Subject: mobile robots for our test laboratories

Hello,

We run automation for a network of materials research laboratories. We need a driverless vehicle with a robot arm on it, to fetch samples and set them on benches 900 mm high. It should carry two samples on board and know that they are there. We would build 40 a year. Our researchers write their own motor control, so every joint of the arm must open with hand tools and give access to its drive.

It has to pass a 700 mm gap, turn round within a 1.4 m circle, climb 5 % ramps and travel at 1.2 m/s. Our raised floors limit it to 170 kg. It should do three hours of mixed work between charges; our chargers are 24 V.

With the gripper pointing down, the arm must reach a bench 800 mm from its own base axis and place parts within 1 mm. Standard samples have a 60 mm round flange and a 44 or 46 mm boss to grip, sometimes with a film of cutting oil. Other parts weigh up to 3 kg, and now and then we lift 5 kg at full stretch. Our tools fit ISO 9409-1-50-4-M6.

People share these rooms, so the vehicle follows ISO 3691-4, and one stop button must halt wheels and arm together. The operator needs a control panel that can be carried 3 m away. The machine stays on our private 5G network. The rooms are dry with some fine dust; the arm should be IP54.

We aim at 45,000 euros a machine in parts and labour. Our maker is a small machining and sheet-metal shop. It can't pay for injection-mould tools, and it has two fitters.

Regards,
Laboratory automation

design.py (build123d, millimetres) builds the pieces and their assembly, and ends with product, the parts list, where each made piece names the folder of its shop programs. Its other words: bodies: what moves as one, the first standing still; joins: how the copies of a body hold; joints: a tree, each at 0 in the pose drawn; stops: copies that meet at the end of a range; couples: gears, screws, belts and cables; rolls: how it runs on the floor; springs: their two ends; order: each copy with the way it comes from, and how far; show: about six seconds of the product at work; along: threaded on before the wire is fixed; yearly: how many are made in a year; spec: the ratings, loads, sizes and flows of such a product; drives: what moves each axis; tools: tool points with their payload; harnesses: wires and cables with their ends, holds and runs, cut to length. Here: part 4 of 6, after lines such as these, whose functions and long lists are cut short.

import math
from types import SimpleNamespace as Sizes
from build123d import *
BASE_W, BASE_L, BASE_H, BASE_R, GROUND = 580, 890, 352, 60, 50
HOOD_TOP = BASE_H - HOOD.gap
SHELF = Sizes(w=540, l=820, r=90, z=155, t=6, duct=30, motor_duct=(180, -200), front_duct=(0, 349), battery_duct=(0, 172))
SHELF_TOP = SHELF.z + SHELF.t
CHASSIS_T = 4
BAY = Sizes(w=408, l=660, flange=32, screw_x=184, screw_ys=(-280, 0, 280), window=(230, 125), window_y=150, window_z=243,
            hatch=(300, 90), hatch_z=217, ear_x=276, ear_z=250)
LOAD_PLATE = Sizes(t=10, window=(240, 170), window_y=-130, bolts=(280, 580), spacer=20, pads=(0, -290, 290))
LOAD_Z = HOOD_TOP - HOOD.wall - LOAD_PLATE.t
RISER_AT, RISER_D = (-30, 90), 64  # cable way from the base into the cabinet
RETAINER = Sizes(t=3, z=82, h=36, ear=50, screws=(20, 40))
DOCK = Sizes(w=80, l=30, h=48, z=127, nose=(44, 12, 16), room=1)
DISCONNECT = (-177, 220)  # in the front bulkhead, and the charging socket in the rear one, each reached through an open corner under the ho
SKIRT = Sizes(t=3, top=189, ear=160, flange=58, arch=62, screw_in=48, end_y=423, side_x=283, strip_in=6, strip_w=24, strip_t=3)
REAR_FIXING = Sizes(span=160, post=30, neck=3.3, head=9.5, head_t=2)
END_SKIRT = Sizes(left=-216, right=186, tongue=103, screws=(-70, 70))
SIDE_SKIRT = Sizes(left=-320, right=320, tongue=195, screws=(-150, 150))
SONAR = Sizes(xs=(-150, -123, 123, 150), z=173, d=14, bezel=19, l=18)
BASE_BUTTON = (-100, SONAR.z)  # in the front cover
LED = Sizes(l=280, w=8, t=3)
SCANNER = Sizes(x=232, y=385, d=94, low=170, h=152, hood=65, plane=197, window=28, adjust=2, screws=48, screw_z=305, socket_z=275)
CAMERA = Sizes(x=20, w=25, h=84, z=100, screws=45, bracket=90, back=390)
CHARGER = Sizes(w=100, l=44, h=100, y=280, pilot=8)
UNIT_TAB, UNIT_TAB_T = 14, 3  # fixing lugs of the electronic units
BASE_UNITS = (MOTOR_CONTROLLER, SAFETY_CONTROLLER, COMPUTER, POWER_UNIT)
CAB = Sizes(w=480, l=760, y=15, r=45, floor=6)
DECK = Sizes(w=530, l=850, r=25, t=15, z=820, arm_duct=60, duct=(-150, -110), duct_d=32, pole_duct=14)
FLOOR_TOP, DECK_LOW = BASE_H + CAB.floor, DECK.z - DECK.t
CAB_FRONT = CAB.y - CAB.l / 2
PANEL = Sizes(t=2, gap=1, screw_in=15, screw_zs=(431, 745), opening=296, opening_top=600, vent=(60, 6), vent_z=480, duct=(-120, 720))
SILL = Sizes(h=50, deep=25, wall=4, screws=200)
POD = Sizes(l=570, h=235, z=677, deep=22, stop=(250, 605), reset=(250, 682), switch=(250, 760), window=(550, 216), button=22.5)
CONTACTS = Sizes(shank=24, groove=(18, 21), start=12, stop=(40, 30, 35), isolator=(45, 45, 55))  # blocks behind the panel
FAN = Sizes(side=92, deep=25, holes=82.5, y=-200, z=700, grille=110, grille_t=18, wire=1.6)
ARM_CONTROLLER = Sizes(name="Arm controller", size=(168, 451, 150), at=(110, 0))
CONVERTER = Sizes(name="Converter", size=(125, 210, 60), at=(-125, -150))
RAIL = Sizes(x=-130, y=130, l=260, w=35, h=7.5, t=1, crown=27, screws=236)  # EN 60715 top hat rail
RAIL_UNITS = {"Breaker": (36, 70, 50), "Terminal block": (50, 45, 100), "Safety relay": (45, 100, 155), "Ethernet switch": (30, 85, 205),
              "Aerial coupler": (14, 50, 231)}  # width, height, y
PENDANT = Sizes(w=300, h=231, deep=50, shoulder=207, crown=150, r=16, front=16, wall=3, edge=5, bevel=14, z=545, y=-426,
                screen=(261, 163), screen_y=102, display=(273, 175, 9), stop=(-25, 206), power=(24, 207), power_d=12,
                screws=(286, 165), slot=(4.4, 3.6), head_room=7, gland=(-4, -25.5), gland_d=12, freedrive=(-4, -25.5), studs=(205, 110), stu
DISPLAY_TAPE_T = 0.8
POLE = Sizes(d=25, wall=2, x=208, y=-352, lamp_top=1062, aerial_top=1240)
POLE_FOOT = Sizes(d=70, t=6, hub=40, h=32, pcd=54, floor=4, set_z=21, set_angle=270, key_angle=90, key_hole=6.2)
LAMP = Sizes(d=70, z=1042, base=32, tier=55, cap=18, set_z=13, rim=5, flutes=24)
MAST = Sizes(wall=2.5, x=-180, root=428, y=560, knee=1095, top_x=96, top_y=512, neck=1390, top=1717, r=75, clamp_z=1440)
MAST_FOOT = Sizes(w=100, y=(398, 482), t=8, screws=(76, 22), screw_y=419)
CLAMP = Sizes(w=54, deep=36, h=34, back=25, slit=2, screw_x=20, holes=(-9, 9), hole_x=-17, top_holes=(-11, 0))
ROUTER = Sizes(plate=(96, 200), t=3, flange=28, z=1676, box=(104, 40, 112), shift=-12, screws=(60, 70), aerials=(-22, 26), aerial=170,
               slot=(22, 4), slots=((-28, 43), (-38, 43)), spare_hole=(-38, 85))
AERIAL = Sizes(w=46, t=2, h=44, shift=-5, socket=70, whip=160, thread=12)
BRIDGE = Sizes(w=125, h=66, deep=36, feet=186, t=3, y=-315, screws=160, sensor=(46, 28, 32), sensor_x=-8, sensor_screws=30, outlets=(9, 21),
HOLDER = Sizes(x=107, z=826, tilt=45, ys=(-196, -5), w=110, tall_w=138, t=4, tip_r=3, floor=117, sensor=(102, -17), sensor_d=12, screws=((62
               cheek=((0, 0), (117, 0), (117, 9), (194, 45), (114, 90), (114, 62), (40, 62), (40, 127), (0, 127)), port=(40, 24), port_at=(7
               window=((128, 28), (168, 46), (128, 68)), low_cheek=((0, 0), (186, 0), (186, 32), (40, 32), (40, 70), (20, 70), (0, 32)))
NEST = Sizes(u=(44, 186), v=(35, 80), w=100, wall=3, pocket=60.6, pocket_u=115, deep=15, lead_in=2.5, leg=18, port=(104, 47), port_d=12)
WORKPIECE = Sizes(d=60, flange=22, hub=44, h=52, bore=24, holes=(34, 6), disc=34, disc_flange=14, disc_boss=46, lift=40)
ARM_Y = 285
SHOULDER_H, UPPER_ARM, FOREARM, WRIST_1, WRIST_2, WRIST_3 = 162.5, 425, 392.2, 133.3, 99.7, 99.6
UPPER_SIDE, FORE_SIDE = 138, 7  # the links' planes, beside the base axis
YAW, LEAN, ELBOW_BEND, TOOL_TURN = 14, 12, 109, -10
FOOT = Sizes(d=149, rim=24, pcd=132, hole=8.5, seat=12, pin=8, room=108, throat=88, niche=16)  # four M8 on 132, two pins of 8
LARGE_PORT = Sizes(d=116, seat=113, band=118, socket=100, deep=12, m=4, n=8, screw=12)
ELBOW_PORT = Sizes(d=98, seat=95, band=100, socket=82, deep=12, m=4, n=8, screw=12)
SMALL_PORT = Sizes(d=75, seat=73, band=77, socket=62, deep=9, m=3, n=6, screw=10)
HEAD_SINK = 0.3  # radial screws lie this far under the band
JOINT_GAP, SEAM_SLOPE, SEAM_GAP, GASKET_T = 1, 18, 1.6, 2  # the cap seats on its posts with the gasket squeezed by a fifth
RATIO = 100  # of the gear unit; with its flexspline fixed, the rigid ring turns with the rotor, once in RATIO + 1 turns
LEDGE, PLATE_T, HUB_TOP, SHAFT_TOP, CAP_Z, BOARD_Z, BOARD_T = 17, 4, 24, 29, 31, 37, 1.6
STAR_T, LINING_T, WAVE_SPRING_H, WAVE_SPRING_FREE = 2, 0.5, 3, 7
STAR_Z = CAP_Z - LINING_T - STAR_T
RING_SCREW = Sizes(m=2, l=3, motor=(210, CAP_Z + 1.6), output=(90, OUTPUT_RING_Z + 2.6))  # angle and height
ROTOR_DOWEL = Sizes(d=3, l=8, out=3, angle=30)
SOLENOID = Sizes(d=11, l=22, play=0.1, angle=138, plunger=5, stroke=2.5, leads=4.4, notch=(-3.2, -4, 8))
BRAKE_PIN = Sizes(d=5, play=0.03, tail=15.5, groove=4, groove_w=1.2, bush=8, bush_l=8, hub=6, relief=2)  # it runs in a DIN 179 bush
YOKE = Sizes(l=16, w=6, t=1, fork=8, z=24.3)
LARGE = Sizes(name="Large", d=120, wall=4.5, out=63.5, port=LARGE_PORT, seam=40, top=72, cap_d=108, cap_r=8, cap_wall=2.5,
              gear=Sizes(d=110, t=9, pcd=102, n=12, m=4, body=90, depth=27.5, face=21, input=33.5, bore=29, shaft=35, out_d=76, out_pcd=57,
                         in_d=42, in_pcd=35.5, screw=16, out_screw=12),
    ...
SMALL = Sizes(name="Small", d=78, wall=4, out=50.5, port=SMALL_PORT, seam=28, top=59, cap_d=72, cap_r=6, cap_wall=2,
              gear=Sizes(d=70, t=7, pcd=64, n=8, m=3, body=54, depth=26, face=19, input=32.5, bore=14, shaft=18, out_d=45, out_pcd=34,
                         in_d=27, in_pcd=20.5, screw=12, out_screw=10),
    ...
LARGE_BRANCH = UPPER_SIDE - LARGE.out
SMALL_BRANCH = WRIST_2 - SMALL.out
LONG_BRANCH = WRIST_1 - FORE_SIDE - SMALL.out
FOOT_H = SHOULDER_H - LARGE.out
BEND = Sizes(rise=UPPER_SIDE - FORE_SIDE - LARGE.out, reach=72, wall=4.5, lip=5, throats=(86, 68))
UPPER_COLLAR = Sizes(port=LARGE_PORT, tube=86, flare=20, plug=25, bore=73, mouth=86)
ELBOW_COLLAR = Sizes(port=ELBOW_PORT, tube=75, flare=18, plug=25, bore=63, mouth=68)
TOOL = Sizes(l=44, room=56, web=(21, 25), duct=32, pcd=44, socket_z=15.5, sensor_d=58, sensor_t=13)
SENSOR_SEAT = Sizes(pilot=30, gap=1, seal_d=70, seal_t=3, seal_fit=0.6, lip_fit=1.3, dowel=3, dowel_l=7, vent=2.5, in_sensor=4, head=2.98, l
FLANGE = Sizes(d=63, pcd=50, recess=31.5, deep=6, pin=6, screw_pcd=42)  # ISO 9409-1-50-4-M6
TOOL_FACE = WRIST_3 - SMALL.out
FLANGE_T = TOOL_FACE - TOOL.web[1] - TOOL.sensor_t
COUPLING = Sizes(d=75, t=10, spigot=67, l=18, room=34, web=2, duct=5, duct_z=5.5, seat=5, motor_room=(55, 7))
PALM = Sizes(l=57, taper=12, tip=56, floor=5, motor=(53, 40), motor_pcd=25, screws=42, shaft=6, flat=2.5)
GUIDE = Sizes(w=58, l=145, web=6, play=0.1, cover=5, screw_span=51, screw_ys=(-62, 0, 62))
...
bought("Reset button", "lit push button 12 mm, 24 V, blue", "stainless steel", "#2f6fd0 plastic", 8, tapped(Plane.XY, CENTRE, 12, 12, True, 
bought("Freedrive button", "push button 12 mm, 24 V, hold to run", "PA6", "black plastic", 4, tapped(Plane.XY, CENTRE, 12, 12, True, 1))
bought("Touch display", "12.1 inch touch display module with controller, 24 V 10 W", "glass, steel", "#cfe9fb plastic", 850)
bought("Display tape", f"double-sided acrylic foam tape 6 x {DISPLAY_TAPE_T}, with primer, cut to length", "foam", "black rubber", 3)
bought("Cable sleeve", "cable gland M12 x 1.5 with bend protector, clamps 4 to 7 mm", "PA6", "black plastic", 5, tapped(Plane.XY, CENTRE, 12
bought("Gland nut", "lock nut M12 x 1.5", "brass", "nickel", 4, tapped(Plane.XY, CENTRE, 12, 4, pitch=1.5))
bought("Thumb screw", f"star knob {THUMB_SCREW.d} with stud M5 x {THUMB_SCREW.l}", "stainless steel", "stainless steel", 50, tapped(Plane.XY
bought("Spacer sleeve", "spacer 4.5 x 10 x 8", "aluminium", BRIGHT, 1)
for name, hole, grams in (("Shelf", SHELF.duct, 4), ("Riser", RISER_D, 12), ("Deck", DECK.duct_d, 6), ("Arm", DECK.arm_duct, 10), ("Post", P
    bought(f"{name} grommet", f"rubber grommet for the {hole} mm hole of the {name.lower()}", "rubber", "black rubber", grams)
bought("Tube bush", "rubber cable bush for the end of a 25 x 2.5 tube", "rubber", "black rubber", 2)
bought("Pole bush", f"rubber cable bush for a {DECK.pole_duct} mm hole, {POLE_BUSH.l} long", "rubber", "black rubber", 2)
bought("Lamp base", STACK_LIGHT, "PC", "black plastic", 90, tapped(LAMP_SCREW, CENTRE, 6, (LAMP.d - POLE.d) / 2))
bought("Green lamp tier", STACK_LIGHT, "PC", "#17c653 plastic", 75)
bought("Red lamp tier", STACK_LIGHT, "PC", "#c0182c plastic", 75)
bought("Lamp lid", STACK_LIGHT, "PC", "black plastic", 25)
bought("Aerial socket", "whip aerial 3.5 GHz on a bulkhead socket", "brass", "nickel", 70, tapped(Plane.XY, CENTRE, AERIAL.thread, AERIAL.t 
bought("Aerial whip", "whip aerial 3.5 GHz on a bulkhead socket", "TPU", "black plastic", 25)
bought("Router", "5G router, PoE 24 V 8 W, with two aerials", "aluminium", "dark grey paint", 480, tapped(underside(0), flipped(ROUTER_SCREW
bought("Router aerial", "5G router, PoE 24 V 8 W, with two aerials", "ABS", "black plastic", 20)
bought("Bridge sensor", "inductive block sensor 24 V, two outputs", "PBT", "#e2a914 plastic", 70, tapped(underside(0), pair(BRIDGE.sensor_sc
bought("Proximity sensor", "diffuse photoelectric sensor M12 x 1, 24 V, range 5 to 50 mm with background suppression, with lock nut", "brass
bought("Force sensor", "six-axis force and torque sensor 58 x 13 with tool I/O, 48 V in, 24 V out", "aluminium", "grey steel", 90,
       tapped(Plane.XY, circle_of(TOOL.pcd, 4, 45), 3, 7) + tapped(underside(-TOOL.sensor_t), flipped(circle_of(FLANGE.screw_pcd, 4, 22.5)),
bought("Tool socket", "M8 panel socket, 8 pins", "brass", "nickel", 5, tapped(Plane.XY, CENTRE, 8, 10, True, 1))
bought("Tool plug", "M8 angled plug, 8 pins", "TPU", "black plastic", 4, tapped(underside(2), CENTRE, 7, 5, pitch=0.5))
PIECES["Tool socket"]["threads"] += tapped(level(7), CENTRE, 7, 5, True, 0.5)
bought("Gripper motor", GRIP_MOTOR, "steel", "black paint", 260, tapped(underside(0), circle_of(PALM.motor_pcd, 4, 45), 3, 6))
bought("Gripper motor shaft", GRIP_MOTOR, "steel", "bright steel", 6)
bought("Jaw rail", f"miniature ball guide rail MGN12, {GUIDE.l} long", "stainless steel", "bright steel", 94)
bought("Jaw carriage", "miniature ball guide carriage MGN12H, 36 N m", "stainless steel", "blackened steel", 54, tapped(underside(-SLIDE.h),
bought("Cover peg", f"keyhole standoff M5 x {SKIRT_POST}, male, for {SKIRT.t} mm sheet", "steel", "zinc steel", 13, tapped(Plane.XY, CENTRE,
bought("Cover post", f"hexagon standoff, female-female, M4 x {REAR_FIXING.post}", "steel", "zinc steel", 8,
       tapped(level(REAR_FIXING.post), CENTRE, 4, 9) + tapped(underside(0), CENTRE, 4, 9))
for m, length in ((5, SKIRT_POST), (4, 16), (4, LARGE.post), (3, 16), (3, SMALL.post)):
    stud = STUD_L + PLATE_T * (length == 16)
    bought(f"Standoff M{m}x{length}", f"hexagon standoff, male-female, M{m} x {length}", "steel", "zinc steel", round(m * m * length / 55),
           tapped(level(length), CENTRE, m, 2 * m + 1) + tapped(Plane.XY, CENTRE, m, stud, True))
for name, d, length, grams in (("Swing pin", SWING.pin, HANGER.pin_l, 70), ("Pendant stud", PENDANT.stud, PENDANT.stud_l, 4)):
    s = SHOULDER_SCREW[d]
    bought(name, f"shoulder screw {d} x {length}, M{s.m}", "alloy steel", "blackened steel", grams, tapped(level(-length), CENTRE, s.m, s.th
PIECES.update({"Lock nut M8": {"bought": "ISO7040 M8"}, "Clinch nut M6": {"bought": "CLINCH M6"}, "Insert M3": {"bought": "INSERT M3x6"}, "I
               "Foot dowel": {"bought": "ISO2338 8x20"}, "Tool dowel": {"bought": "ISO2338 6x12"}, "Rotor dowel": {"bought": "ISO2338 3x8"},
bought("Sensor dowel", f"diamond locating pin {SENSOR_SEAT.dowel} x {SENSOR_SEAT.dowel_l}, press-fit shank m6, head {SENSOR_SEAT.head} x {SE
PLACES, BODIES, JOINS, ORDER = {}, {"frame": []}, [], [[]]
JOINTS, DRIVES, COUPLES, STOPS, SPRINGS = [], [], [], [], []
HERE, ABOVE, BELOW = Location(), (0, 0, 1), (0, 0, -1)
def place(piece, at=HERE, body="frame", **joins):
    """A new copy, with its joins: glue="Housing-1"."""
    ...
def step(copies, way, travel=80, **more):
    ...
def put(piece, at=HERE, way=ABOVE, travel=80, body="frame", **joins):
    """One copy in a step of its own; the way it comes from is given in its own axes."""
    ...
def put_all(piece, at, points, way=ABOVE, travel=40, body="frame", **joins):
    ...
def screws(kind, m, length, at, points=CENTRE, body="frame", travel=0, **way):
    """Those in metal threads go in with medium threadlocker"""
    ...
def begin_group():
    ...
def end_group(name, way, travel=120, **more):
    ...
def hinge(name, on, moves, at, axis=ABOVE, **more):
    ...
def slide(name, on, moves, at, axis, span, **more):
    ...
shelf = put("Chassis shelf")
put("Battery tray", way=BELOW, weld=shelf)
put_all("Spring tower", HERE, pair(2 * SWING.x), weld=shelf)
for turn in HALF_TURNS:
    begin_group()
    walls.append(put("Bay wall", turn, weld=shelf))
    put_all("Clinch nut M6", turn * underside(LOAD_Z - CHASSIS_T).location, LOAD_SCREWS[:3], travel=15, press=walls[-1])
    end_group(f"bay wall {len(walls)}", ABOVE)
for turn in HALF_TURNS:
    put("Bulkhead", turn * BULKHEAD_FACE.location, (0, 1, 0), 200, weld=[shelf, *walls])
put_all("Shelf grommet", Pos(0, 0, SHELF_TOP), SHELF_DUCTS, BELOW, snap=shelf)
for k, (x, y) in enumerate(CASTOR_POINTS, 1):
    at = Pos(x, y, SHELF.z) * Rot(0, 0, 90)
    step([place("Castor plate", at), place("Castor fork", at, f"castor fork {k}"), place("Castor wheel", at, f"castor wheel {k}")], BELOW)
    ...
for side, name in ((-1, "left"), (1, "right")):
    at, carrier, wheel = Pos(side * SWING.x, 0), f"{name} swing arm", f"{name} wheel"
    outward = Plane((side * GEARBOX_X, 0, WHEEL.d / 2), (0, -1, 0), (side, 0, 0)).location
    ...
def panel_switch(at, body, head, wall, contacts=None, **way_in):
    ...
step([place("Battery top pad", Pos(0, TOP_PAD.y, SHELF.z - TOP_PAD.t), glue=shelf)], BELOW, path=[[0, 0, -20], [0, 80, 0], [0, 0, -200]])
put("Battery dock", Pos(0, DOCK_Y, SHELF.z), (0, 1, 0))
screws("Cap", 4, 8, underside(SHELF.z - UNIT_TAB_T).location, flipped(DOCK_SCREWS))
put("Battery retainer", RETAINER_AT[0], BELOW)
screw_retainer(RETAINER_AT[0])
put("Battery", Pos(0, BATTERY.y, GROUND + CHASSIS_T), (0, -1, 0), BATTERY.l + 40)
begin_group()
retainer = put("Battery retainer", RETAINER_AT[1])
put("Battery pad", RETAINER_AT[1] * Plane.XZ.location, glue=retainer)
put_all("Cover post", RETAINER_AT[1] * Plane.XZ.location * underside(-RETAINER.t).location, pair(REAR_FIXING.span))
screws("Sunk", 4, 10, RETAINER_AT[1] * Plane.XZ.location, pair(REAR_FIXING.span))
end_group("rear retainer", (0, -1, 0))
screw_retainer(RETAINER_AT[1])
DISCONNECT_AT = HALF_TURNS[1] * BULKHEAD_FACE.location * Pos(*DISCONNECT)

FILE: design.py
disconnect = panel_switch(DISCONNECT_AT, "Isolator body", "Isolator knob", CHASSIS_T, "Isolator contacts", path=[[0, -30, 0], [-80, 0, 0], [0, 0, 200]])
INLET_AT = BULKHEAD_FACE.location * Pos(*DISCONNECT)
put("Charging socket", INLET_AT)
step([place("Switch nut", INLET_AT * Pos(0, 0, -CHASSIS_T))], heading(INLET_AT, *BELOW), path=[[0, 30, 0], [80, 0, 0], [0, 0, 200]])
for unit in BASE_UNITS:
    put(unit.name, Pos(*unit.at, SHELF_TOP), travel=200)
    screws("Cap", 4, 8, Pos(0, 0, SHELF_TOP + UNIT_TAB_T), unit_screws(unit))
put("Charging contacts", Pos(0, CHARGER.y, SHELF.z), BELOW)
screws("Cap", 4, 8, underside(SHELF.z - UNIT_TAB_T).location, flipped(CHARGER_SCREWS))
begin_group()
put("Camera bracket")
put_all("Depth camera", CAMERA_FACE.location, pair(2 * CAMERA.x))
screws("Cap", 3, 8, CAMERA_FACE.location * underside(-CHASSIS_T).location, corners(2 * CAMERA.x, CAMERA.screws))
end_group("cameras", BELOW)
screws("Cap", 4, 10, underside(SHELF.z - CHASSIS_T).location, flipped(CAMERA_SCREWS))
for turn in HALF_TURNS:
    put("Laser scanner", turn * Pos(SCANNER.x, -SCANNER.y), (0, -1, 0))
    screws("Cap", 5, 12, turn * BULKHEAD_FACE.location * underside(-CHASSIS_T).location, pair(SCANNER.screws, -SCANNER.screw_z, SCANNER.x + 8))
LED_AT = []


def light_strip(cover, at, guide):
    put(guide, at * Pos(0, 0, SKIRT.top), (0, -1, 0), glue=cover)
    LED_AT.append(at * Pos(0, SKIRT.strip_in + SKIRT.strip_w + LED.w / 2, SKIRT.top))
    put("LED strip", LED_AT[-1], travel=30, glue=cover)


for name, at, skirt, guide in (("Front cover", END_SKIRT_AT[1], END_SKIRT, "End light guide"), *(("Side cover", at, SIDE_SKIRT, "Side light guide") for at in SIDE_SKIRT_AT)):
    put_all(f"Standoff M5x{SKIRT_POST}", Pos(0, 0, SHELF_TOP), skirt_screws(at, skirt))
    cover = put(name, at, (0, -1, 0))
    screws("Button", 5, 10, Pos(0, 0, SKIRT.top), skirt_screws(at, skirt))
    light_strip(cover, at, guide)
put_all("Cover peg", Pos(0, 0, SHELF_TOP), skirt_screws(END_SKIRT_AT[0], END_SKIRT))
BUTTON_AT = END_SKIRT_AT[1] * Plane.XZ.location * Pos(*BASE_BUTTON)
base_button = put("Power button", BUTTON_AT)
BASE_OPEN, = step([place("Panel nut", BUTTON_AT * Pos(0, 0, -SKIRT.t))], heading(BUTTON_AT, *BELOW), path=[[0, -70, 0], [0, 0, 200]])
put("Load plate", Pos(0, 0, LOAD_Z))
screws("Sunk", 6, 20, Pos(0, 0, LOAD_Z + LOAD_PLATE.t), LOAD_SCREWS)
hood = put("Top cover", travel=130)
put_all("Cover pad", Pos(0, 0, HOOD_TOP), [(0, y) for y in LOAD_PLATE.pads], glue=hood)
put_all("Cover spacer", Pos(0, 0, LOAD_Z + LOAD_PLATE.t), corners(*LOAD_PLATE.bolts))
SONAR_FACE = END_SKIRT_AT[0] * Plane.XZ.location
begin_group()  # the battery's door: it slides on and off under the top cover
light_strip(put("Rear cover", END_SKIRT_AT[0]), END_SKIRT_AT[0], "End light guide")
COVER_FITTED = put_all("Ultrasonic sensor", SONAR_FACE, [(x, SONAR.z) for x in SONAR.xs], glue="Rear cover-1")[-1]
end_group("rear cover", (0, -1, 0))
screws("Button", 4, 10, SONAR_FACE, pair(REAR_FIXING.span, RETAINER.z))

# ---------------------------------------------------------------- cabinet
begin_group()
put("Cabinet floor", Pos(0, 0, BASE_H))
step([place("Corner post", at) for at in POST_AT], ABOVE)
screws("Sunk", 6, 20, underside(BASE_H).location, flipped(POST_SCREWS))
put("Sill", Pos(0, CAB_FRONT + SILL.deep / 2, FLOOR_TOP + SILL.h / 2), (0, -1, 0))
screws("Sunk", 4, 10, underside(BASE_H).location, flipped(SILL_SCREWS))
end_group("cabinet frame", ABOVE)
screws("Cap", 8, 20, Pos(0, 0, FLOOR_TOP), corners(*LOAD_PLATE.bolts))
put("Riser grommet", Pos(*RISER_AT, FLOOR_TOP), snap="Load plate-1")
for k, face in ((0, POST_DUCTS[1]), (2, POST_DUCTS[0])):
    put("Post grommet", POST_AT[k] * face.location, travel=40, snap=f"Corner post-{k + 1}")
for unit in (ARM_CONTROLLER, CONVERTER):
    put(unit.name, Pos(*unit.at, FLOOR_TOP), travel=460)
    screws("Cap", 4, 8, Pos(0, 0, FLOOR_TOP + UNIT_TAB_T), unit_screws(unit))
begin_group()
rail = put("Mounting rail", Pos(RAIL.x, RAIL.y, FLOOR_TOP))
for name, (_, _, y) in RAIL_UNITS.items():
    put(name, Pos(RAIL.x, y, FLOOR_TOP), (0, 1, 0), RAIL.l, clamp=rail)
end_group("rail", ABOVE, 460)
RAIL_FITTED = screws("Cap", 4, 6, Pos(0, 0, FLOOR_TOP + RAIL.t), RAIL_SCREWS)[-1]
ON_DECK = Pos(0, 0, DECK.z)
deck = put("Deck", Pos(0, 0, DECK_LOW))
screws("Sunk", 6, 30, ON_DECK, POST_SCREWS)
put("Deck grommet", ON_DECK * Pos(*DECK.duct), snap=deck)
put("Arm grommet", ON_DECK * Pos(0, ARM_Y), snap=deck)
STOP_AT, RESET_AT, ISOLATOR_AT = [LEFT_WALL.location * Pos(-y, z, POD.deep) for y, z in (POD.stop, POD.reset, POD.switch)]
begin_group()
put("Left panel", LEFT_WALL.location)
put("Switch pod", LEFT_WALL.location * Pos(0, POD.z), weld="Left panel-1")
stop_contacts = panel_switch(STOP_AT, "Stop body", "Stop mushroom", PANEL.t, "Stop contacts")
isolator = panel_switch(ISOLATOR_AT, "Isolator body", "Isolator knob", PANEL.t, "Isolator contacts")
put("Reset button", RESET_AT)
put("Panel nut", RESET_AT * Pos(0, 0, -PANEL.t), BELOW)
end_group("left wall", LEFT_WALL.z_dir)
screws("Button", 5, 8, LEFT_WALL.location, panel_screws(CAB.l))
put("Far panel", FAR_WALL.location)
screws("Button", 5, 8, FAR_WALL.location, panel_screws(CAB.w))
put("Panel grommet", FAR_WALL.location * Pos(-PANEL.duct[0], PANEL.duct[1]), snap="Far panel-1")
begin_group()
put("Pendant panel", PENDANT_WALL.location)
put_all("Spacer sleeve", PENDANT_WALL.location, BRACKET_SCREWS)
put("Pendant bracket", PENDANT_WALL.location)
screws("Sunk", 4, 20, PENDANT_WALL.offset(BRACKET_DEEP).location, BRACKET_SCREWS)
PIECES["Lock nut M4"] = {"bought": "ISO10511 M4"}
put_all("Lock nut M4", PENDANT_WALL.location * underside(-PANEL.t).location, flipped(BRACKET_SCREWS))
end_group("pendant wall", PENDANT_WALL.z_dir)
screws("Button", 5, 8, PENDANT_WALL.location, panel_screws(CAB.w))

PENDANT_AT = Plane((0, PENDANT.y, PENDANT.z), (1, 0, 0), (0, -1, 0)).location
DISPLAY_AT = PENDANT_AT * Pos(0, PENDANT.screen_y, -PENDANT.wall - DISPLAY_TAPE_T)
begin_group()
front = put("Pendant front", PENDANT_AT)
put_all("Insert M3", PENDANT_AT * underside(-PENDANT.front).location, flipped(PENDANT_SCREWS), press=front)
display_tape = put("Display tape", DISPLAY_AT, BELOW, glue=front)
put("Touch display", DISPLAY_AT, BELOW, glue=display_tape)
panel_switch(PENDANT_AT * Pos(*PENDANT.stop), "Pendant stop body", "Pendant stop mushroom", PENDANT.wall)
pendant_button = put("Power button", PENDANT_AT * Pos(*PENDANT.power))
PENDANT_OPEN = put("Panel nut", PENDANT_AT * Pos(*PENDANT.power, -PENDANT.wall), BELOW)
begin_group()
back = put("Pendant back", PENDANT_AT)
for name, nut, face in (("Cable sleeve", "Gland nut", GLAND_FACE), ("Freedrive button", "Panel nut", FREEDRIVE_FACE)):
    put(name, PENDANT_AT * face.location)
    step([place(nut, PENDANT_AT * face.offset(-PENDANT.wall).location)], (0, -1, 0), path=[heading(PENDANT_AT * face.location, 0, 0, -20), [0, -60, 0]])
end_group("pendant back", (0, 1, 0), 80)
screws("Cap", 3, 10, PENDANT_AT * underside(-PENDANT.front - 5).location, flipped(PENDANT_SCREWS))
put_all("Insert M5", PENDANT_AT * underside(-PENDANT.deep).location, [(0, -y) for y in PENDANT.studs], press=back)
put_all("Pendant stud", PENDANT_AT * underside(-PENDANT.deep - PENDANT.stud_l).location, [(0, -y) for y in PENDANT.studs], rests="Pendant bracket-1")
end_group("pendant", ABOVE, 12, path=[[0, 0, 12], [0, -80, 0]])

# ---------------------------------------------------------------- fixtures on the deck
for k, (at, workpiece) in enumerate(zip(STAND_AT, (None, "Workpiece hub", "Workpiece disc", None))):
    begin_group()
    stand = put("Holder stand", at)
    put("Low holder" if k else "Holder", at * HOLDER_TILT, weld=stand)
    put("Proximity sensor", at * HOLDER_TILT * Pos(*HOLDER.sensor), BELOW, 35)
    end_group(f"holder {k + 1}", ABOVE, 30)
    screws("Cap", 5, 16, at * Pos(0, 0, DECK.z + HOLDER.t), STAND_SCREWS)
    if workpiece:
        put("Nest", at * HOLDER_TILT)
        screws("Cap", 4, 12, at * HOLDER_TILT * Pos(0, 0, HOLDER.t + 8), HOLDER.screws, travel=90)
        pocket = at * HOLDER_TILT * Pos(NEST.pocket_u, 0, NEST.v[1] - NEST.deep)
        put(workpiece, pocket, travel=30, body=workpiece.lower())
        slide(workpiece.lower(), "frame", workpiece.lower(), pocket, ABOVE, [0, WORKPIECE.lift], loose=True, after={"elbow": 60})
BRIDGE_AT = ON_DECK * Pos(0, BRIDGE.y)
begin_group()
put("Bridge", BRIDGE_AT)
put("Bridge sensor", BRIDGE_AT * Pos(BRIDGE.sensor_x, 0, BRIDGE.h))
screws("Cap", 4, 10, BRIDGE_AT * underside(BRIDGE.h - BRIDGE.t).location, pair(BRIDGE.sensor_screws, 0, BRIDGE.sensor_x))
end_group("bridge", ABOVE, 40)
screws("Cap", 5, 16, BRIDGE_AT * Pos(0, 0, BRIDGE.t), pair(BRIDGE.screws))

PLUMB = Vector(0, 0, 1)
AHEAD, ASIDE = Vector(*polar(1, YAW - 90)), Vector(*polar(1, YAW + 180))
UPPER_WAY, FORE_WAY = [PLUMB * c + AHEAD * s for c, s in (polar(1, LEAN), polar(1, LEAN + ELBOW_BEND))]
BASE_AT = Vector(0, ARM_Y, DECK.z + SHOULDER_H)
SHOULDER_AT = BASE_AT + ASIDE * UPPER_SIDE
ELBOW_AT = SHOULDER_AT + UPPER_WAY * UPPER_ARM
BEND_AT = ELBOW_AT - ASIDE * (UPPER_SIDE - FORE_SIDE)
WRIST_1_AT = BEND_AT + FORE_WAY * FOREARM
WRIST_2_AT = WRIST_1_AT + ASIDE * (WRIST_1 - FORE_SIDE)
WRIST_3_AT = WRIST_2_AT + AHEAD * WRIST_2
FOOT_FRAME = Pos(0, ARM_Y, DECK.z)
BEND_FRAME = Plane(BEND_AT, FORE_WAY, ASIDE).location
TOOL_FRAME = Pos(WRIST_3_AT - PLUMB * SMALL.out) * Rot(0, 0, TOOL_TURN)
HAND_FRAME = TOOL_FRAME * Pos(0, 0, -TOOL_FACE)
LINKS = ("frame", "shoulder link", "upper arm", "forearm", "wrist 1 link", "wrist 2 link", "hand")


def arm_axis(k, name, j, housing, branch, origin, branch_way, cap_way, angle, limit=360):
    """The first two joints ride on their outputs; the others carry theirs."""
    body, output = (LINKS[k + 1], LINKS[k]) if k < 2 else (LINKS[k], LINKS[k + 1])
    at = Plane(origin, branch_way, cap_way).location
    return Sizes(k=k, name=name, j=j, housing=housing, branch=branch, at=at, port=at * branch_face(branch).location, body=body, output=output, span=[-limit - angle, limit - angle])


AXES = J1, J2, J3, J4, J5, J6 = [
    arm_axis(0, "base", LARGE, "Large housing", LARGE_BRANCH, BASE_AT, ASIDE, PLUMB, YAW),
    arm_axis(1, "shoulder", LARGE, "Large housing", LARGE_BRANCH, SHOULDER_AT, UPPER_WAY, ASIDE, 90 - LEAN),
    arm_axis(2, "elbow", LARGE, "Large housing", LARGE_BRANCH, ELBOW_AT, -UPPER_WAY, ASIDE, -ELBOW_BEND, 160),  # the joint could turn 360, but the arm folds onto itself at 160
    arm_axis(3, "wrist 1", SMALL, "Small housing", SMALL_BRANCH, WRIST_1_AT, -FORE_WAY, -ASIDE, 180 - LEAN - ELBOW_BEND),
    arm_axis(4, "wrist 2", SMALL, "Long housing", LONG_BRANCH, WRIST_2_AT, -ASIDE, -AHEAD, 90),
    arm_axis(5, "wrist 3", SMALL, "Small housing", SMALL_BRANCH, WRIST_3_AT, -AHEAD, PLUMB, TOOL_TURN - YAW)]


def fasten(port, at, body, owner):
    """The ring of radial screws, and the band that is stretched over them."""
    for face in port_screws(port, port.seat / 2 - HEAD_SINK):
        screws("Sunk", port.m, port.screw, at * face.location, body=body)
    band = {LARGE_PORT.d: "Large band", ELBOW_PORT.d: "Elbow band", SMALL_PORT.d: "Small band"}[port.d]
    ORDER[-1].append({"put": [place(band, at, body, press=owner)], "in_place": "opened"})


def build_joint(a, mate):
    """A joint module on the bench; its output is clocked to the port that it will enter."""
    j, at, size, g, rotor, catch = a.j, a.at, a.j.name, a.j.gear, f"{a.name} rotor", f"{a.name} brake pin"
    inward = heading(at, *ABOVE)
    begin_group()
    a.case = put(a.housing, at, body=a.body)
    a.stator = put(f"{size} stator", at, body=a.body, glue=a.case)
    gear, output, wave = step([place(f"{size} reducer housing", at, a.body), place(f"{size} reducer output", mate, a.output), place(f"{size} wave generator", at, rotor)], heading(at, *BELOW))
    screws("Cap", g.m, g.screw, at * underside(gear_seat(j) - g.t).location, gear_screws(j), a.body)
    put(f"{size} joint seal", at, BELOW, body=a.body, press=a.case)
    a.flange = put(f"{size} output flange", mate, BELOW, body=a.output)
    screws("Cap", g.m, g.out_screw, mate * underside(-g.out_screw / 2).location, circle_of(g.out_pcd, g.n), a.output)
    a.brake_at = at * Rot(0, 0, SOLENOID.angle) * Pos(j.coil_r, 0, LEDGE - SOLENOID.play)
    a.coil, plunger = step([place("Brake solenoid", a.brake_at, a.body), place("Brake plunger", a.brake_at, catch)], inward)
    begin_group()  # rotor, bearing and brake clutch are built on the bench, where the press bears on the shaft alone
    shaft = put(f"{size} rotor shaft", at, body=rotor)
    put("Rotor dowel", at * Pos(*rotor_dowel(j)[0], gear_input(j) - ROTOR_DOWEL.out), BELOW, 20, rotor, press=shaft)
    magnets = put(f"{size} magnet rotor", at, body=rotor, glue=shaft)
    seat = at * Pos(0, 0, LEDGE - 1)
    _, outer = step([place(f"{size} bearing inner ring", seat, rotor, press=shaft), place(f"{size} bearing outer ring", seat, a.body)], inward)
    begin_group()
    a.plate = put(f"{size} bearing plate", at, body=a.body, glue=outer)
    put("Brake bush", at * Pos(*brake_point(j), HUB_TOP), travel=20, body=a.body, press=a.plate)
    end_group(f"{a.name} plate", inward, 80)
    put(f"{size} bearing spacer", at, body=rotor)
    spring = put(f"{size} wave spring", at, body=rotor)
    star = put(f"{size} brake star", at * Pos(0, 0, STAR_Z) * Rot(0, 0, brake_angle(j)), body=f"{a.name} brake star")
    lining = put(f"{size} brake lining", at, body=rotor)
    put(f"{size} rotor cap", at, body=rotor, glue=lining)
    screws("Cap", 3, 8, at * Pos(0, 0, CAP_Z), circle_of(g.in_pcd, 3, 60), rotor)
    end_group(rotor, inward, 80)  # it slides down a mandrel in the wave generator's bore, which keeps the magnets off the stator, and drops onto its dowel
    screws("Cap", 3, j.rotor_screw, at * Pos(0, 0, CAP_Z), circle_of(g.in_pcd, 3), rotor)
    yoke_at = at * Plane((*coil_point(j), YOKE.z), Vector(brake_point(j)) - Vector(coil_point(j)), ABOVE).location
    begin_group()
    put("Brake pin", at * Pos(*brake_point(j), BRAKE_PIN.tail), body=catch)
    put("Brake yoke", yoke_at, (-1, 0, 0), 10, catch)
    end_group(catch, inward, 60)
    screws("Button", 3, 6, yoke_at * Pos(0, 0, YOKE.t), body=catch)
    put_all(f"Standoff M{j.post_m}x16", at * Pos(0, 0, LEDGE + PLATE_T), post_points(j), travel=60, body=a.body)
    put(f"{size} cable tube", mate, travel=150, body=a.output, glue=a.flange)
    put(f"{size} motor encoder ring", at, body=rotor)
    screws("Set", RING_SCREW.m, RING_SCREW.l, at * radial(clutch_d(j) / 2 + RING_SCREW.l, *RING_SCREW.motor).location, body=rotor)
    begin_group()
    a.board = put(f"{size} drive board", at * Pos(0, 0, BOARD_Z), body=a.body)
    put(f"{size} clip bearing", at * Pos(0, 0, BOARD_Z), body=a.body, snap=a.board)
    end_group(f"{a.name} board", inward, 60)
    a.posts = put_all(f"Standoff M{j.post_m}x{j.post}", at * Pos(0, 0, BOARD_Z + BOARD_T), post_points(j), body=a.body)
    put(f"{size} output encoder ring", at, body=a.output)
    screws("Set", RING_SCREW.m, RING_SCREW.l, at * hub_screw(j).location, body=a.output)
    a.support = put(f"{size} cable support", at, body=a.body)
    end_group(f"{a.name} joint", inward if a.k < 2 else heading(at, -1, 0, 0), 60)
    hinge(a.name, LINKS[a.k], LINKS[a.k + 1], at * Pos(0, 0, 10 - j.out), range=a.span)
    hinge(rotor, a.body, rotor, at)
    hinge(f"{a.name} brake slip", rotor, f"{a.name} brake star", at * Pos(0, 0, STAR_Z + STAR_T / 2), holds_by=[spring, star])
    slide(f"{a.name} brake", a.body, catch, a.brake_at, ABOVE, [0, SOLENOID.stroke])
    STOPS.extend({"joint": f"{a.name} brake", "at": end, "between": [plunger, a.coil]} for end in (0, SOLENOID.stroke))
    COUPLES.append({"follows": rotor, "drive": a.name, "ratio": (RATIO + 1) * (-1 if a.k < 2 else 1), "between": [wave, gear if a.k < 2 else output], "unit": True})
    # The brake pins stand released, as under power. A large motor reaches the full speed lightly loaded, and 144 degrees a second at 105 N m
    rated, peak = (67, 150) if j is LARGE else (7.8, 28)
    DRIVES.append({"joint": a.name, "by": [a.stator, magnets], "rated": rated, "peak": peak, "speed": 180, "brake": True})
    DRIVES.append({"joint": f"{a.name} brake", "by": [a.coil, plunger], "rated": 1, "peak": 2, "speed": 100})


def build_link(name, body, start, end, first, tube, last, flare):
    begin_group()
    pipe = put(tube, start * Pos(0, 0, flare), body=body)
    put(first, start, BELOW, body=body, glue=pipe)
    put(last, end, BELOW, body=body, glue=pipe)
    end_group(name, heading(start, *ABOVE), 60)


put_all("Foot dowel", FOOT_FRAME * Pos(0, 0, -11), circle_of(FOOT.pcd, 2, 45), press=deck)
foot = put("Arm foot", FOOT_FRAME)
screws("Cap", 8, 25, FOOT_FRAME * Pos(0, 0, FOOT.seat), circle_of(FOOT.pcd, 4))
PIECES["Cap screw M8x25"]["finish"] = "blackened steel"
build_joint(J1, FOOT_FRAME * Pos(0, 0, FOOT_H))
fasten(LARGE_PORT, FOOT_FRAME * Pos(0, 0, FOOT_H), "frame", foot)
build_joint(J2, J1.port)
fasten(LARGE_PORT, J1.port, J1.body, J1.case)
build_link("upper arm tube", "upper arm", J2.port, J3.port, "Upper arm collar", "Upper arm tube", "Upper arm collar", UPPER_COLLAR.flare)
fasten(LARGE_PORT, J2.port, J2.body, J2.case)
BEND_IN, BEND_OUT = BEND_FRAME * Pos(0, 0, BEND.rise), BEND_FRAME * branch_face(BEND.reach).location
build_joint(J3, BEND_IN)
fasten(LARGE_PORT, J3.port, J3.body, J3.case)
bend = put("Elbow bend", BEND_FRAME, BELOW, body="forearm")
fasten(LARGE_PORT, BEND_IN, "forearm", bend)
build_link("forearm tube", "forearm", BEND_OUT, J4.port, "Elbow collar", "Forearm tube", "Wrist collar", ELBOW_COLLAR.flare)
fasten(ELBOW_PORT, BEND_OUT, "forearm", bend)
for a, mate in ((J4, J5.port), (J5, J6.port), (J6, TOOL_FRAME)):
    build_joint(a, mate)
    fasten(SMALL_PORT, a.port, a.body, a.case)

SENSOR_AT, SOCKET_AT = TOOL_FRAME * Pos(0, 0, -TOOL.web[1]), TOOL_FRAME * TOOL_SOCKET.location
begin_group()
tool = put("Tool housing", TOOL_FRAME, body="hand")
put("Sensor dowel", SENSOR_AT * Pos(*HOUSING_DOWEL[0]) * underside(SENSOR_SEAT.dowel_l - SENSOR_SEAT.in_sensor).location, body="hand", press=tool)
put("Force sensor", SENSOR_AT, BELOW, body="hand")
screws("Cap", 3, 10, TOOL_FRAME * Pos(0, 0, -TOOL.web[0]), circle_of(TOOL.pcd, 4, 45), "hand")
begin_group()
flange = put("Tool flange", HAND_FRAME, body="hand")
put("Sensor dowel", HAND_FRAME * Pos(*FLANGE_DOWEL[0], FLANGE_T + SENSOR_SEAT.in_sensor - SENSOR_SEAT.dowel_l), body="hand", press=flange)
end_group("tool flange", BELOW, 40)
screws("Cap", 3, 12, HAND_FRAME * underside(5).location, flipped(circle_of(FLANGE.screw_pcd, 4, 22.5)), "hand")
put("Tool seal", TOOL_FRAME * Pos(0, 0, -TOOL.l), BELOW, body="hand", press=tool)
tool_support = put("Tool cable support", TOOL_FRAME * Pos(0, 0, -TOOL.web[0]), body="hand", glue=tool)
put("Tool socket", SOCKET_AT, body="hand")
end_group("tool end", BELOW, 40)
fasten(SMALL_PORT, TOOL_FRAME, "hand", tool)

# ---------------------------------------------------------------- gripper
put("Tool dowel", HAND_FRAME * Pos(0, FLANGE.pcd / 2, -6), BELOW, 20, "hand", press=flange)
put("Gripper coupling", HAND_FRAME, BELOW, 30, "hand")
screws("Cap", 6, 12, HAND_FRAME * underside(-COUPLING.seat).location, circle_of(FLANGE.pcd, 4, 45), "hand", 35)
GRIP_MOTOR_AT = HAND_FRAME * Pos(0, 0, PALM.floor - PALM.l)
JAW_AT = {body: HAND_FRAME * turn * Pos(0, JAW.open) for body, turn in zip(("far jaw", "near jaw"), HALF_TURNS)}
begin_group()
put("Gripper palm", HAND_FRAME, body="hand")
grip_drive = step([place("Gripper motor", GRIP_MOTOR_AT, "hand"), place("Gripper motor shaft", GRIP_MOTOR_AT, "pinion")], ABOVE)
screws("Sunk", 3, 10, HAND_FRAME * underside(-PALM.l).location, circle_of(PALM.motor_pcd, 4, 45), "hand")
put("Jaw guide", HAND_FRAME, BELOW, body="hand")
screws("Sunk", 4, 10, HAND_FRAME * underside(HEAD_SINK - PALM.l - GUIDE.web).location, circle_of(PALM.screws, 2, 90), "hand")
pinion = put("Pinion", HAND_FRAME * Pos(0, 0, 1 - PALM.l - GUIDE.web - RACK.side), BELOW, body="pinion", glue=grip_drive[1])
racks = [put("Rack", at * Pos(0, 0, RACK_Z), BELOW, body=body) for body, at in JAW_AT.items()]
guide_cover = put("Guide cover", HAND_FRAME * Pos(0, 0, COVER_Z), BELOW, body="hand")
screws("Cap", 3, 12, HAND_FRAME * underside(SLIDE_Z).location, GUIDE_SCREWS, "hand")
put("Jaw rail", HAND_FRAME * Pos(0, 0, SLIDE_Z), BELOW, body="hand")
screws("Cap", 3, 8, HAND_FRAME * underside(SLIDE_Z - 3.5).location, SLIDE_SCREWS, "hand")
PER_DEGREE = math.radians(PITCH_R)
hinge("grip", "hand", "pinion", GRIP_MOTOR_AT, range=[-JAW.open / PER_DEGREE, (JAW.stroke - JAW.open) / PER_DEGREE])
DRIVES.append({"joint": "grip", "by": grip_drive, "rated": 2.4, "peak": 3.3, "speed": 480, "brake": True})

for (body, at), rack in zip(JAW_AT.items(), racks):
    put("Jaw carriage", at * Pos(0, 0, SLIDE_Z), (0, 1, 0), body=body)
    begin_group()
    jaw = put("Jaw", at, body=body)
    drive_pins = put_all("Drive pin", at * Pos(0, 0, COVER_Z + DRIVE_PIN.in_rack - DRIVE_PIN.l), DRIVE_PINS, body=body, press=jaw)
    finger = put("Finger", at * JAW_FACE.location, body=body)
    screws("Sunk", 4, 16, at * JAW_FACE.offset(FINGER.t).location, FINGER_SCREWS, body)
    put("Finger pad", at * JAW_FACE.location, body=body, glue=finger)
    end_group(body, BELOW)
    screws("Cap", 3, 25, at * underside(JAW_Z - JAW.h).location, flipped(JAW_SCREWS), body)
    slide(body, "hand", body, at * Pos(0, JAW_MIDDLE, SLIDE_Z - SLIDE.h / 2), (0, 1, 0), [-JAW.open, JAW.stroke - JAW.open])
    STOPS += [{"joint": body, "at": end, "between": [pin, guide_cover]} for pin, end in zip(drive_pins, (-JAW.open, JAW.stroke - JAW.open))]
    COUPLES.append({"follows": body, "drive": "grip", "ratio": PER_DEGREE, "between": [rack, pinion]})
end_group("gripper", BELOW, 12, path=[[0, 0, -12], [-10, 260, 0], [0, 0, 130], [-400, 0, 0]])
for face in PALM_SCREWS:
    screws("Sunk", 3, 8, HAND_FRAME * face.offset(-HEAD_SINK).location, body="hand")
ARM_OPEN = put("Tool plug", SOCKET_AT, body="hand")
put("Plug guard", HAND_FRAME, (-1, 0, 0), body="hand")
screws("Cap", 3, 10, HAND_FRAME * GUARD_FACE.offset(4).location, pair(GUARD.screws), "hand")
for a in AXES:
    put(f"{a.j.name} gasket", a.at * seam_face(a.j).location, heading(Rot(0, SEAM_SLOPE, 0), *ABOVE), body=a.body, glue=a.case)
    put(f"{a.j.name} cap", a.at, travel=55, body=a.body)
    m, seat = a.j.post_m, a.at * Pos(0, 0, cap_seat(a.j) + 3)
    PIECES[f"Sealing washer M{m}"] = {"bought": f"NYLON M{m}"}
    put_all(f"Sealing washer M{m}", seat, post_points(a.j), travel=25, body=a.body)
    screws("Cap", m, 8, seat * Pos(0, 0, SEAL_WASHER[m].t), post_points(a.j), a.body, 25)

# ---------------------------------------------------------------- poles
begin_group()
mast = put("Mast", Pos(MAST_PATH[0]))
put("Mast foot", Pos(0, 0, DECK_LOW - MAST_FOOT.t), weld=mast)
put("Tube bush", Pos(MAST_PATH[0]) * Plane.XZ.location, press=mast)
end_group("mast", (0, 1, 0), 80)
screws("Cap", 6, 20, underside(DECK_LOW - MAST_FOOT.t).location, flipped(MAST_SCREWS))
for name, point in zip(("Lamp pole", "Aerial pole"), POLE_POINTS):
    at = ON_DECK * Pos(*point)
    put("Pole bush", at, press=deck)
    put("Pole foot", at)
    screws("Cap", 5, 16, at * Pos(0, 0, POLE_FOOT.t), circle_of(POLE_FOOT.pcd, 4, 45))
    put(name, Pos(*point, POLE_LOW))
    screws("Button", 6, 10, at * radial(POLE_FOOT.hub / 2, POLE_FOOT.key_angle, POLE_FOOT.set_z).location)
    screws("Set", 6, 8, at * radial(POLE.d / 2 + 8, POLE_FOOT.set_angle, POLE_FOOT.set_z).location)
LAMP_AT = Pos(*POLE_POINTS[0], LAMP.z)
step([place(name, LAMP_AT * Pos(0, 0, z))
      for name, z in (("Lamp base", 0), ("Green lamp tier", LAMP.base), ("Red lamp tier", LAMP.base + LAMP.tier), ("Lamp lid", LAMP.base + 2 * LAMP.tier))], ABOVE)
screws("Button", 6, 25, LAMP_AT * LAMP_SCREW.location)
AERIAL_AT = Pos(*POLE_POINTS[1], POLE.aerial_top)
AERIAL_CLAMP_AT = AERIAL_AT * Pos(0, 0, -CLAMP.h / 2) * Rot(0, 0, -90)
put("Tube clamp", AERIAL_CLAMP_AT, clamp="Aerial pole-1")
put("Thumb screw", AERIAL_CLAMP_AT * CLAMP_FRONT.location * Pos(CLAMP.screw_x, 0))
begin_group()
put("Aerial bracket", AERIAL_AT)
step([place("Aerial socket", AERIAL_AT * Pos(0, 0, AERIAL.t)), place("Aerial whip", AERIAL_AT * Pos(0, 0, AERIAL.t + AERIAL.socket))], ABOVE)
put("Panel nut", AERIAL_AT, BELOW)
end_group("aerial", ABOVE)
screws("Cap", 4, 8, AERIAL_AT * Pos(0, 0, AERIAL.t), AERIAL_SCREWS)
for z in (MAST.clamp_z, ROUTER_CLAMP_Z):
    put("Tube clamp", Pos(MAST.top_x, MAST.top_y, z), travel=320, clamp="Mast-1")
    screws("Cap", 5, 35, Pos(MAST.top_x, MAST.top_y, z) * CLAMP_FRONT.location, [(CLAMP.screw_x, 0)])
MAST_TOP = Pos(MAST_PATH[-1])
put("Tube bush", MAST_TOP, press="Mast-1")
ROUTER_AT = Pos(MAST.top_x, MAST.top_y, ROUTER.z) * CLAMP_BACK.location
begin_group()
put("Router plate", ROUTER_AT)
step([place("Router", ROUTER_AT * Pos(0, 0, ROUTER.t)),
      *(place("Router aerial", ROUTER_AT * Pos(-x, ROUTER.plate[1], ROUTER.t + 10) * Rot(-90, 0, 0)) for x in ROUTER.aerials)], (0, 1, 0))
screws("Sunk", 3, 8, ROUTER_AT * underside(0).location, flipped(ROUTER_SCREWS))
end_group("router", (0, 1, 0))
CABINET_OPEN = screws("Cap", 4, 10, ROUTER_AT * Pos(0, 0, ROUTER.t), [(-CLAMP.hole_x, ROUTER_CLAMP_Z - ROUTER.z + z) for z in CLAMP.holes])[-1]

# ---------------------------------------------------------------- the service wall closes the cabinet
FAN_FRAME = RIGHT_WALL.location * Pos(*FAN_AT)
begin_group()
put("Right panel", RIGHT_WALL.location)
put("Fan grille", FAN_FRAME)
put("Fan", FAN_FRAME * Pos(0, 0, -PANEL.t), BELOW)
FAN_BACK = FAN_FRAME * underside(-PANEL.t - FAN.deep).location
put("Fan guard", FAN_BACK)
screws("Cap", 4, 45, FAN_FRAME * Pos(0, 0, 6), corners(FAN.holes, FAN.holes))
put_all("Lock nut M4", FAN_BACK * Pos(0, 0, FAN.wire), corners(FAN.holes, FAN.holes))
end_group("right wall", RIGHT_WALL.z_dir)
screws("Button", 5, 8, RIGHT_WALL.location, panel_screws(CAB.l))
for name in ("Button screw M5x8", "Button screw M6x10", "Cap screw M5x16", "Cap screw M5x35"):
    PIECES[name]["finish"] = "stainless steel"

# ================================================================ wiring
# Supply rails, by their fuses
#   24 V, 50 A   battery (own fuse) > dock > two-pole disconnect > power unit, switched by the base's button
#   24 V, 20 A   charging contacts > charge contactor in the power unit; a second one, 15 A, serves the cable charger's socket and works on a flat battery
#   24 V, 30 A   power unit > two contactors in series > motor controller > each wheel's motor (12 A, 30 A peak) and brake
#   24 V, 3 A    power unit > computer (cameras, aerial); through 2 A > safety controller (scanners, sonars, light strips, wheel encoders, the motor controller's logic)
#   24 V, 30 A   power unit > breaker > isolator > fused terminal block > converter (26 A); switch, router, relay and fan (2 A each)
#   48 V, 12 A   converter > arm controller > bus through the boards of base, shoulder and elbow, two contacts a pole
#   48 V, 5 A    fuse on the elbow's board (J5) > the three wrists' boards > force sensor > 24 V, 1 A to the gripper
#                large motors take 6 A at the rated torque and 13 A for seconds at the peak, small ones 1.5 A and 5.4 A
#   12, 5, 3.3 V made on each joint's board, which drives its motor (J3) and carries the read heads of both encoders
#   48 V, 0.5 A  each joint's board pulses its brake solenoid (J4); if the supply fails, the running motor feeds the board, which brakes it before it drops the pin
# Charging: the battery sends its charge state by CAN through the power unit to the computer, which asks for a charge. A charge contactor closes
# only while its pilot contact is made and the battery's thermistor reads 0 to 45 C.
# Safe speed: each wheel's sine and cosine go to the safety controller, which finds standstill, speed and scanner field, and repeats the counts to the motor controller.
# Stop circuit: the stop button opens both channels of the safety relay, which has the drives brake, then cuts the arm's 48 V and, through the
# safety controller, drops the contactors. The pendant's button acts on the arm controller, and through it on the same relay. The reset button arms it again.
# Interlock, in two channels each: the scanners give the arm a safeguard stop, the arm runs only while the base stands, and the wheels only while
# the arm is stowed. So the battery feeds either the wheels or the arm.
HARNESSES = []
CUT_LENGTHS = {
    "Battery": [335], "Main supply": [300], "Charging": [235], "Drive supply": [225, 135, 225], "Computer supply": [100], "Base button": [155],
    "Contactors": [220, 135, 290], "Drive control": [135], "Base network": [225, 135, 225], "Camera 1": [335], "Camera 2": [350], "Left wheel": [160, 185, 275, 75],
    "Right wheel": [205, 160, 255], "Scanner 1": [375], "Scanner 2": [315, 135, 255], "Left encoder": [340], "Right encoder": [335, 300], "Wheel counts": [140],
    "Dock pilot": [220], "Cable charger": [260, 225, 335, 205, 170], "Battery data": [245], "Charge control": [130],
    "Light strip 1": [205, 155, 151, 200], "Light strip 2": [140, 102, 112, 165], "Light strip 3": [185], "Rear cover": [90, 65, 65, 90, 135, 100, 150, 125], "Rear cover feed": [90, 150],
    "Cabinet supply": [520], "Base stop": [240, 500], "Interlock": [325, 555], "Aerial pigtail": [505], "Computer network": [455], "Converter supply": [250],
    "Arm supply": [265], "Relay supply": [130], "Switch supply": [235], "Arm stop": [245], "Arm network": [275], "Isolator feed": [480], "Isolator return": [435],
    "Stop button": [205], "Reset button": [290], "Fan": [535, 295], "Pendant": [79, 4205, 455], "Freedrive button": [90], "Pendant stop": [55], "Power button": [75],
    "Lamp": [680, 365], "Aerial": [1010, 210, 455], "Router": [1675, 375], "Deck sensors": [140, 355, 280, 115, 125, 200, 120, 175, 120, 100, 265, 370],
    "Base motor": [70], "Base brake": [48], "Shoulder motor": [70], "Shoulder brake": [48], "Elbow motor": [70], "Elbow brake": [48], "Wrist 1 motor": [53],
    "Wrist 1 brake": [46], "Wrist 2 motor": [53], "Wrist 2 brake": [46], "Wrist 3 motor": [53], "Wrist 3 brake": [46], "Bus to base": [52, 395, 320],
    "Bus to shoulder": [43, 230, 55], "Bus to elbow": [43, 120, 215, 120, 43], "Bus to wrist 1": [60, 580, 25], "Bus to wrist 2": [29, 190, 25],
    "Bus to wrist 3": [29, 165, 25], "Bus to tool": [29, 130, 8], "Tool socket": [24], "Gripper": [75],
}
PLUS_X, MINUS_X, PLUS_Y, MINUS_Y = (1, 0, 0), (-1, 0, 0), (0, 1, 0), (0, -1, 0)
COLOURS = ("brown", "blue", "black", "white", "grey", "pink", "green", "yellow", "red", "violet", "orange", "brown-white")
bought("Tie mount", "self-adhesive cable tie mount 19 x 19", "PA66", "natural white plastic", 1)


def end(on, by, at, out=ABOVE, frame=HERE, row=None, **more):
    row, (unit, number) = row or (PLUS_Y if out[0] else PLUS_X), on.rsplit("-", 1)
    sizes = [size for kind, size in SOCKET_SIZES.items() if by.startswith(kind)] + [(pitch * int(by[-1]) + 3, *size) for kind, (pitch, *size) in SOCKET_ROWS.items() if by.startswith(kind)]
    SOCKETS.setdefault(unit, []).extend((PLACES[unit][int(number) - 1].inverse() * frame * Plane(at, row, out).location, size) for size in sizes)
    return {"on": on, "by": by, "at": spot(frame, *at), "out": heading(frame, *out), "row": heading(frame, *row), **more}


def on_top(unit, base):
    """The sockets on top of a cased unit, placed from its middle."""
    return lambda by, x, y, **more: end(f"{unit.name}-1", by, (x, y, unit.size[2]), frame=Pos(*unit.at, base), keyed="coding and label", **more)


def on_rail(name):
    _, h, middle = RAIL_UNITS[name]
    return on_top(Sizes(name=name, size=(0, 0, h), at=(RAIL.x, middle)), FLOOR_TOP + RAIL.h)


def way(frame, *points):
    return [spot(frame, *p) for p in points]

def tie(surface, at, along, d, before, normal=ABOVE, **way_in):
    """A mount is stuck on ahead of the step that puts the copy named in before; a tie holds a bundle of diameter d on it."""
    seat = Plane(at, along, normal).location
    mount, = step([place("Tie mount", seat, glue=surface)], normal, 20, **way_in)
    ORDER[0].insert(next(k for k, s in enumerate(ORDER[0]) if before in s.get("put", ())), ORDER[0].pop())
    return {"tie": mount, "at": spot(seat, 0, 0, TIE_MOUNT.h + d / 2 + 0.2), "along": list(along)}


def wires(*rows, ends="ab", skip=0):
    return {"wires": [[net, f"{ends[0]}.{pin + skip}", f"{ends[1]}.{pin}", size, amps] for pin, (net, size, amps) in enumerate(rows, 1)]}


def supply(size, amps, plus="+24V"):
    return (plus, f"{size} red", amps), ("GND", f"{size} black", amps)


def signals(size, *nets):
    return [(net, f"{size} {colour}", 0.1) for net, colour in zip(nets, COLOURS[3:])]


def phases(size, amps, leads=1):
    return wires(*[(phase, f"{size} {colour}", amps) for phase, colour in zip("UVW", COLOURS) for _ in range(leads)])


def cable(kind, d, nets="", amps=0.3, ends="ab", first=1):
    cores = [[net, str(k + 1), str(k + first), COLOURS[k], amps] for k, net in enumerate(nets.split())]
    return {"cables": [{"kind": kind, "d": d, "from": ends[0], "to": ends[1], **({"cores": cores} if cores else {"amps": amps})}]}


def loom(name, after, ends, routes, content, **cover):
    """Each route lists ends, holds and the points between them; every stretch takes the next of the cut lengths."""
    holds, lengths, runs = [], iter(CUT_LENGTHS.get(name, ())), []
    for route in routes:
        via = []
        for stop in route:
            if isinstance(stop, dict):
                holds += [stop] * (stop not in holds)
            via.append(f"h{holds.index(stop) + 1}" if isinstance(stop, dict) else stop if isinstance(stop, str) else list(stop))
            if isinstance(via[-1], str) and stop is not route[-1]:
                via.append(next(lengths, 0))
        runs.append({"via": via, **(cover if route is routes[-1] or "wires" in content else {})})
    HARNESSES.append({"name": name, "after": after, "ends": ends, "holds": {f"h{k}": hold for k, hold in enumerate(holds, 1)}, "runs": runs, **content})


def lead(name, after, start, route, finish, content, **cover):
    loom(name, after, {"a": start, "b": finish}, [["a", *route, "b"]], content, **cover)


# ---------------------------------------------------------------- base
drive, guard, computer, power = [on_top(unit, SHELF_TOP) for unit in BASE_UNITS]
ETHERNET, STOP_LOOPS = cable("Cat6 slim patch cable", 4), cable("4x0.25 cable", 4.5, "STOP1 STOP1_BACK STOP2 STOP2_BACK")


def on_shelf(x, y, d, along=MINUS_Y):
    return tie(shelf, (x, y, SHELF_TOP), along, d, "Battery-1", path=[[0, 0, 20], [math.copysign(BAY.flange, -x), 0, 0], [0, 0, 200]])


def contact_row(contacts, at, y):
    """The two inlets or the two outlets of an isolator."""
    return end(contacts, "ferrule", (0, y, -CONTACTS.start - CONTACTS.isolator[2]), BELOW, at, pitch=16)


MAIN_LEADS = wires(*supply("16 mm2", 40))
lead("Battery", BASE_OPEN, end("Battery dock-1", "lead", (0, DOCK_Y + DOCK.l / 2, DOCK.z), PLUS_Y, pitch=9),
     [(0, 158, 132), (2, 172, 160), (28, 174, 192), (90, 172, 186), (155, 185, 195), (177, 222, 208)], contact_row(disconnect, DISCONNECT_AT, -11), MAIN_LEADS)
lead("Main supply", BASE_OPEN, contact_row(disconnect, DISCONNECT_AT, 11), [(175, 218, 242), (160, 195, 285), (115, 200, 315), (62, 218, 305)], power("SB50", -40, -30), MAIN_LEADS)
lead("Charging", BASE_OPEN, end("Charging contacts-1", "lead", (8, CHARGER.y + CHARGER.l / 2, 115), PLUS_Y, pitch=5), [(8, 338, 122), (7, 348, 158), (14, 346, 215), (25, 322, 246), (32, 298, 240)],
     power("XT90", -45, 32), wires(*supply("4 mm2", 20)))
lead("Dock pilot", BASE_OPEN, end("Charging contacts-1", "lead", (-2, CHARGER.y + CHARGER.l / 2, 125), PLUS_Y, pitch=2), [(-1, 332, 132), (0, 340, 158), (15, 342, 200), (48, 322, 228), (63, 299, 230)],
     power("JST XH 2", -15, 35), wires(*signals("AWG24", "DOCK_PILOT", "GND")), cover="twisted")
inlet = ["a", (-174, -272, 235), (-168, -235, 275), (-145, -165, 275), (-124, -115, 200), on_shelf(-120, -65, 7, PLUS_Y), (-105, -15, 186), (-50, 8, 186), on_shelf(25, 10, 7, PLUS_X),
         (90, 18, 186), (125, 50, 180), on_shelf(130, 95, 7, PLUS_Y)]
loom("Cable charger", BASE_OPEN, {"a": end("Charging socket-1", "lead", (0, 0, -CONTACTS.shank), BELOW, INLET_AT, pitch=4), "b": power("XT60", 52, 8), "c": power("JST XH 2", 30, -8)},
     [[inlet[-1], (140, 160, 225), (146, 225, 268), (136, 260, 255), "b"], [inlet[-1], (122, 150, 205), (108, 215, 250), (110, 245, 235), "c"], inlet],
     {"wires": [*wires(*supply("2.5 mm2", 15))["wires"], ["CABLE_PILOT", "a.3", "c.1", "AWG24 white", 0.1]]}, cover="sleeve")
lead("Battery data", BASE_OPEN, end("Battery dock-1", "lead", (-20, DOCK_Y + DOCK.l / 2, DOCK.z), PLUS_Y), [(-14, 160, 132), (-9, 172, 160), (-6, 186, 215), (2, 215, 250), (16, 240, 240)],
     power("Micro-Fit 2x2", -58, -13), cable("4x0.25 twisted pair cable", 4.5, "PACK_CAN_H PACK_CAN_L THERMISTOR THERMISTOR_BACK", 0.1))
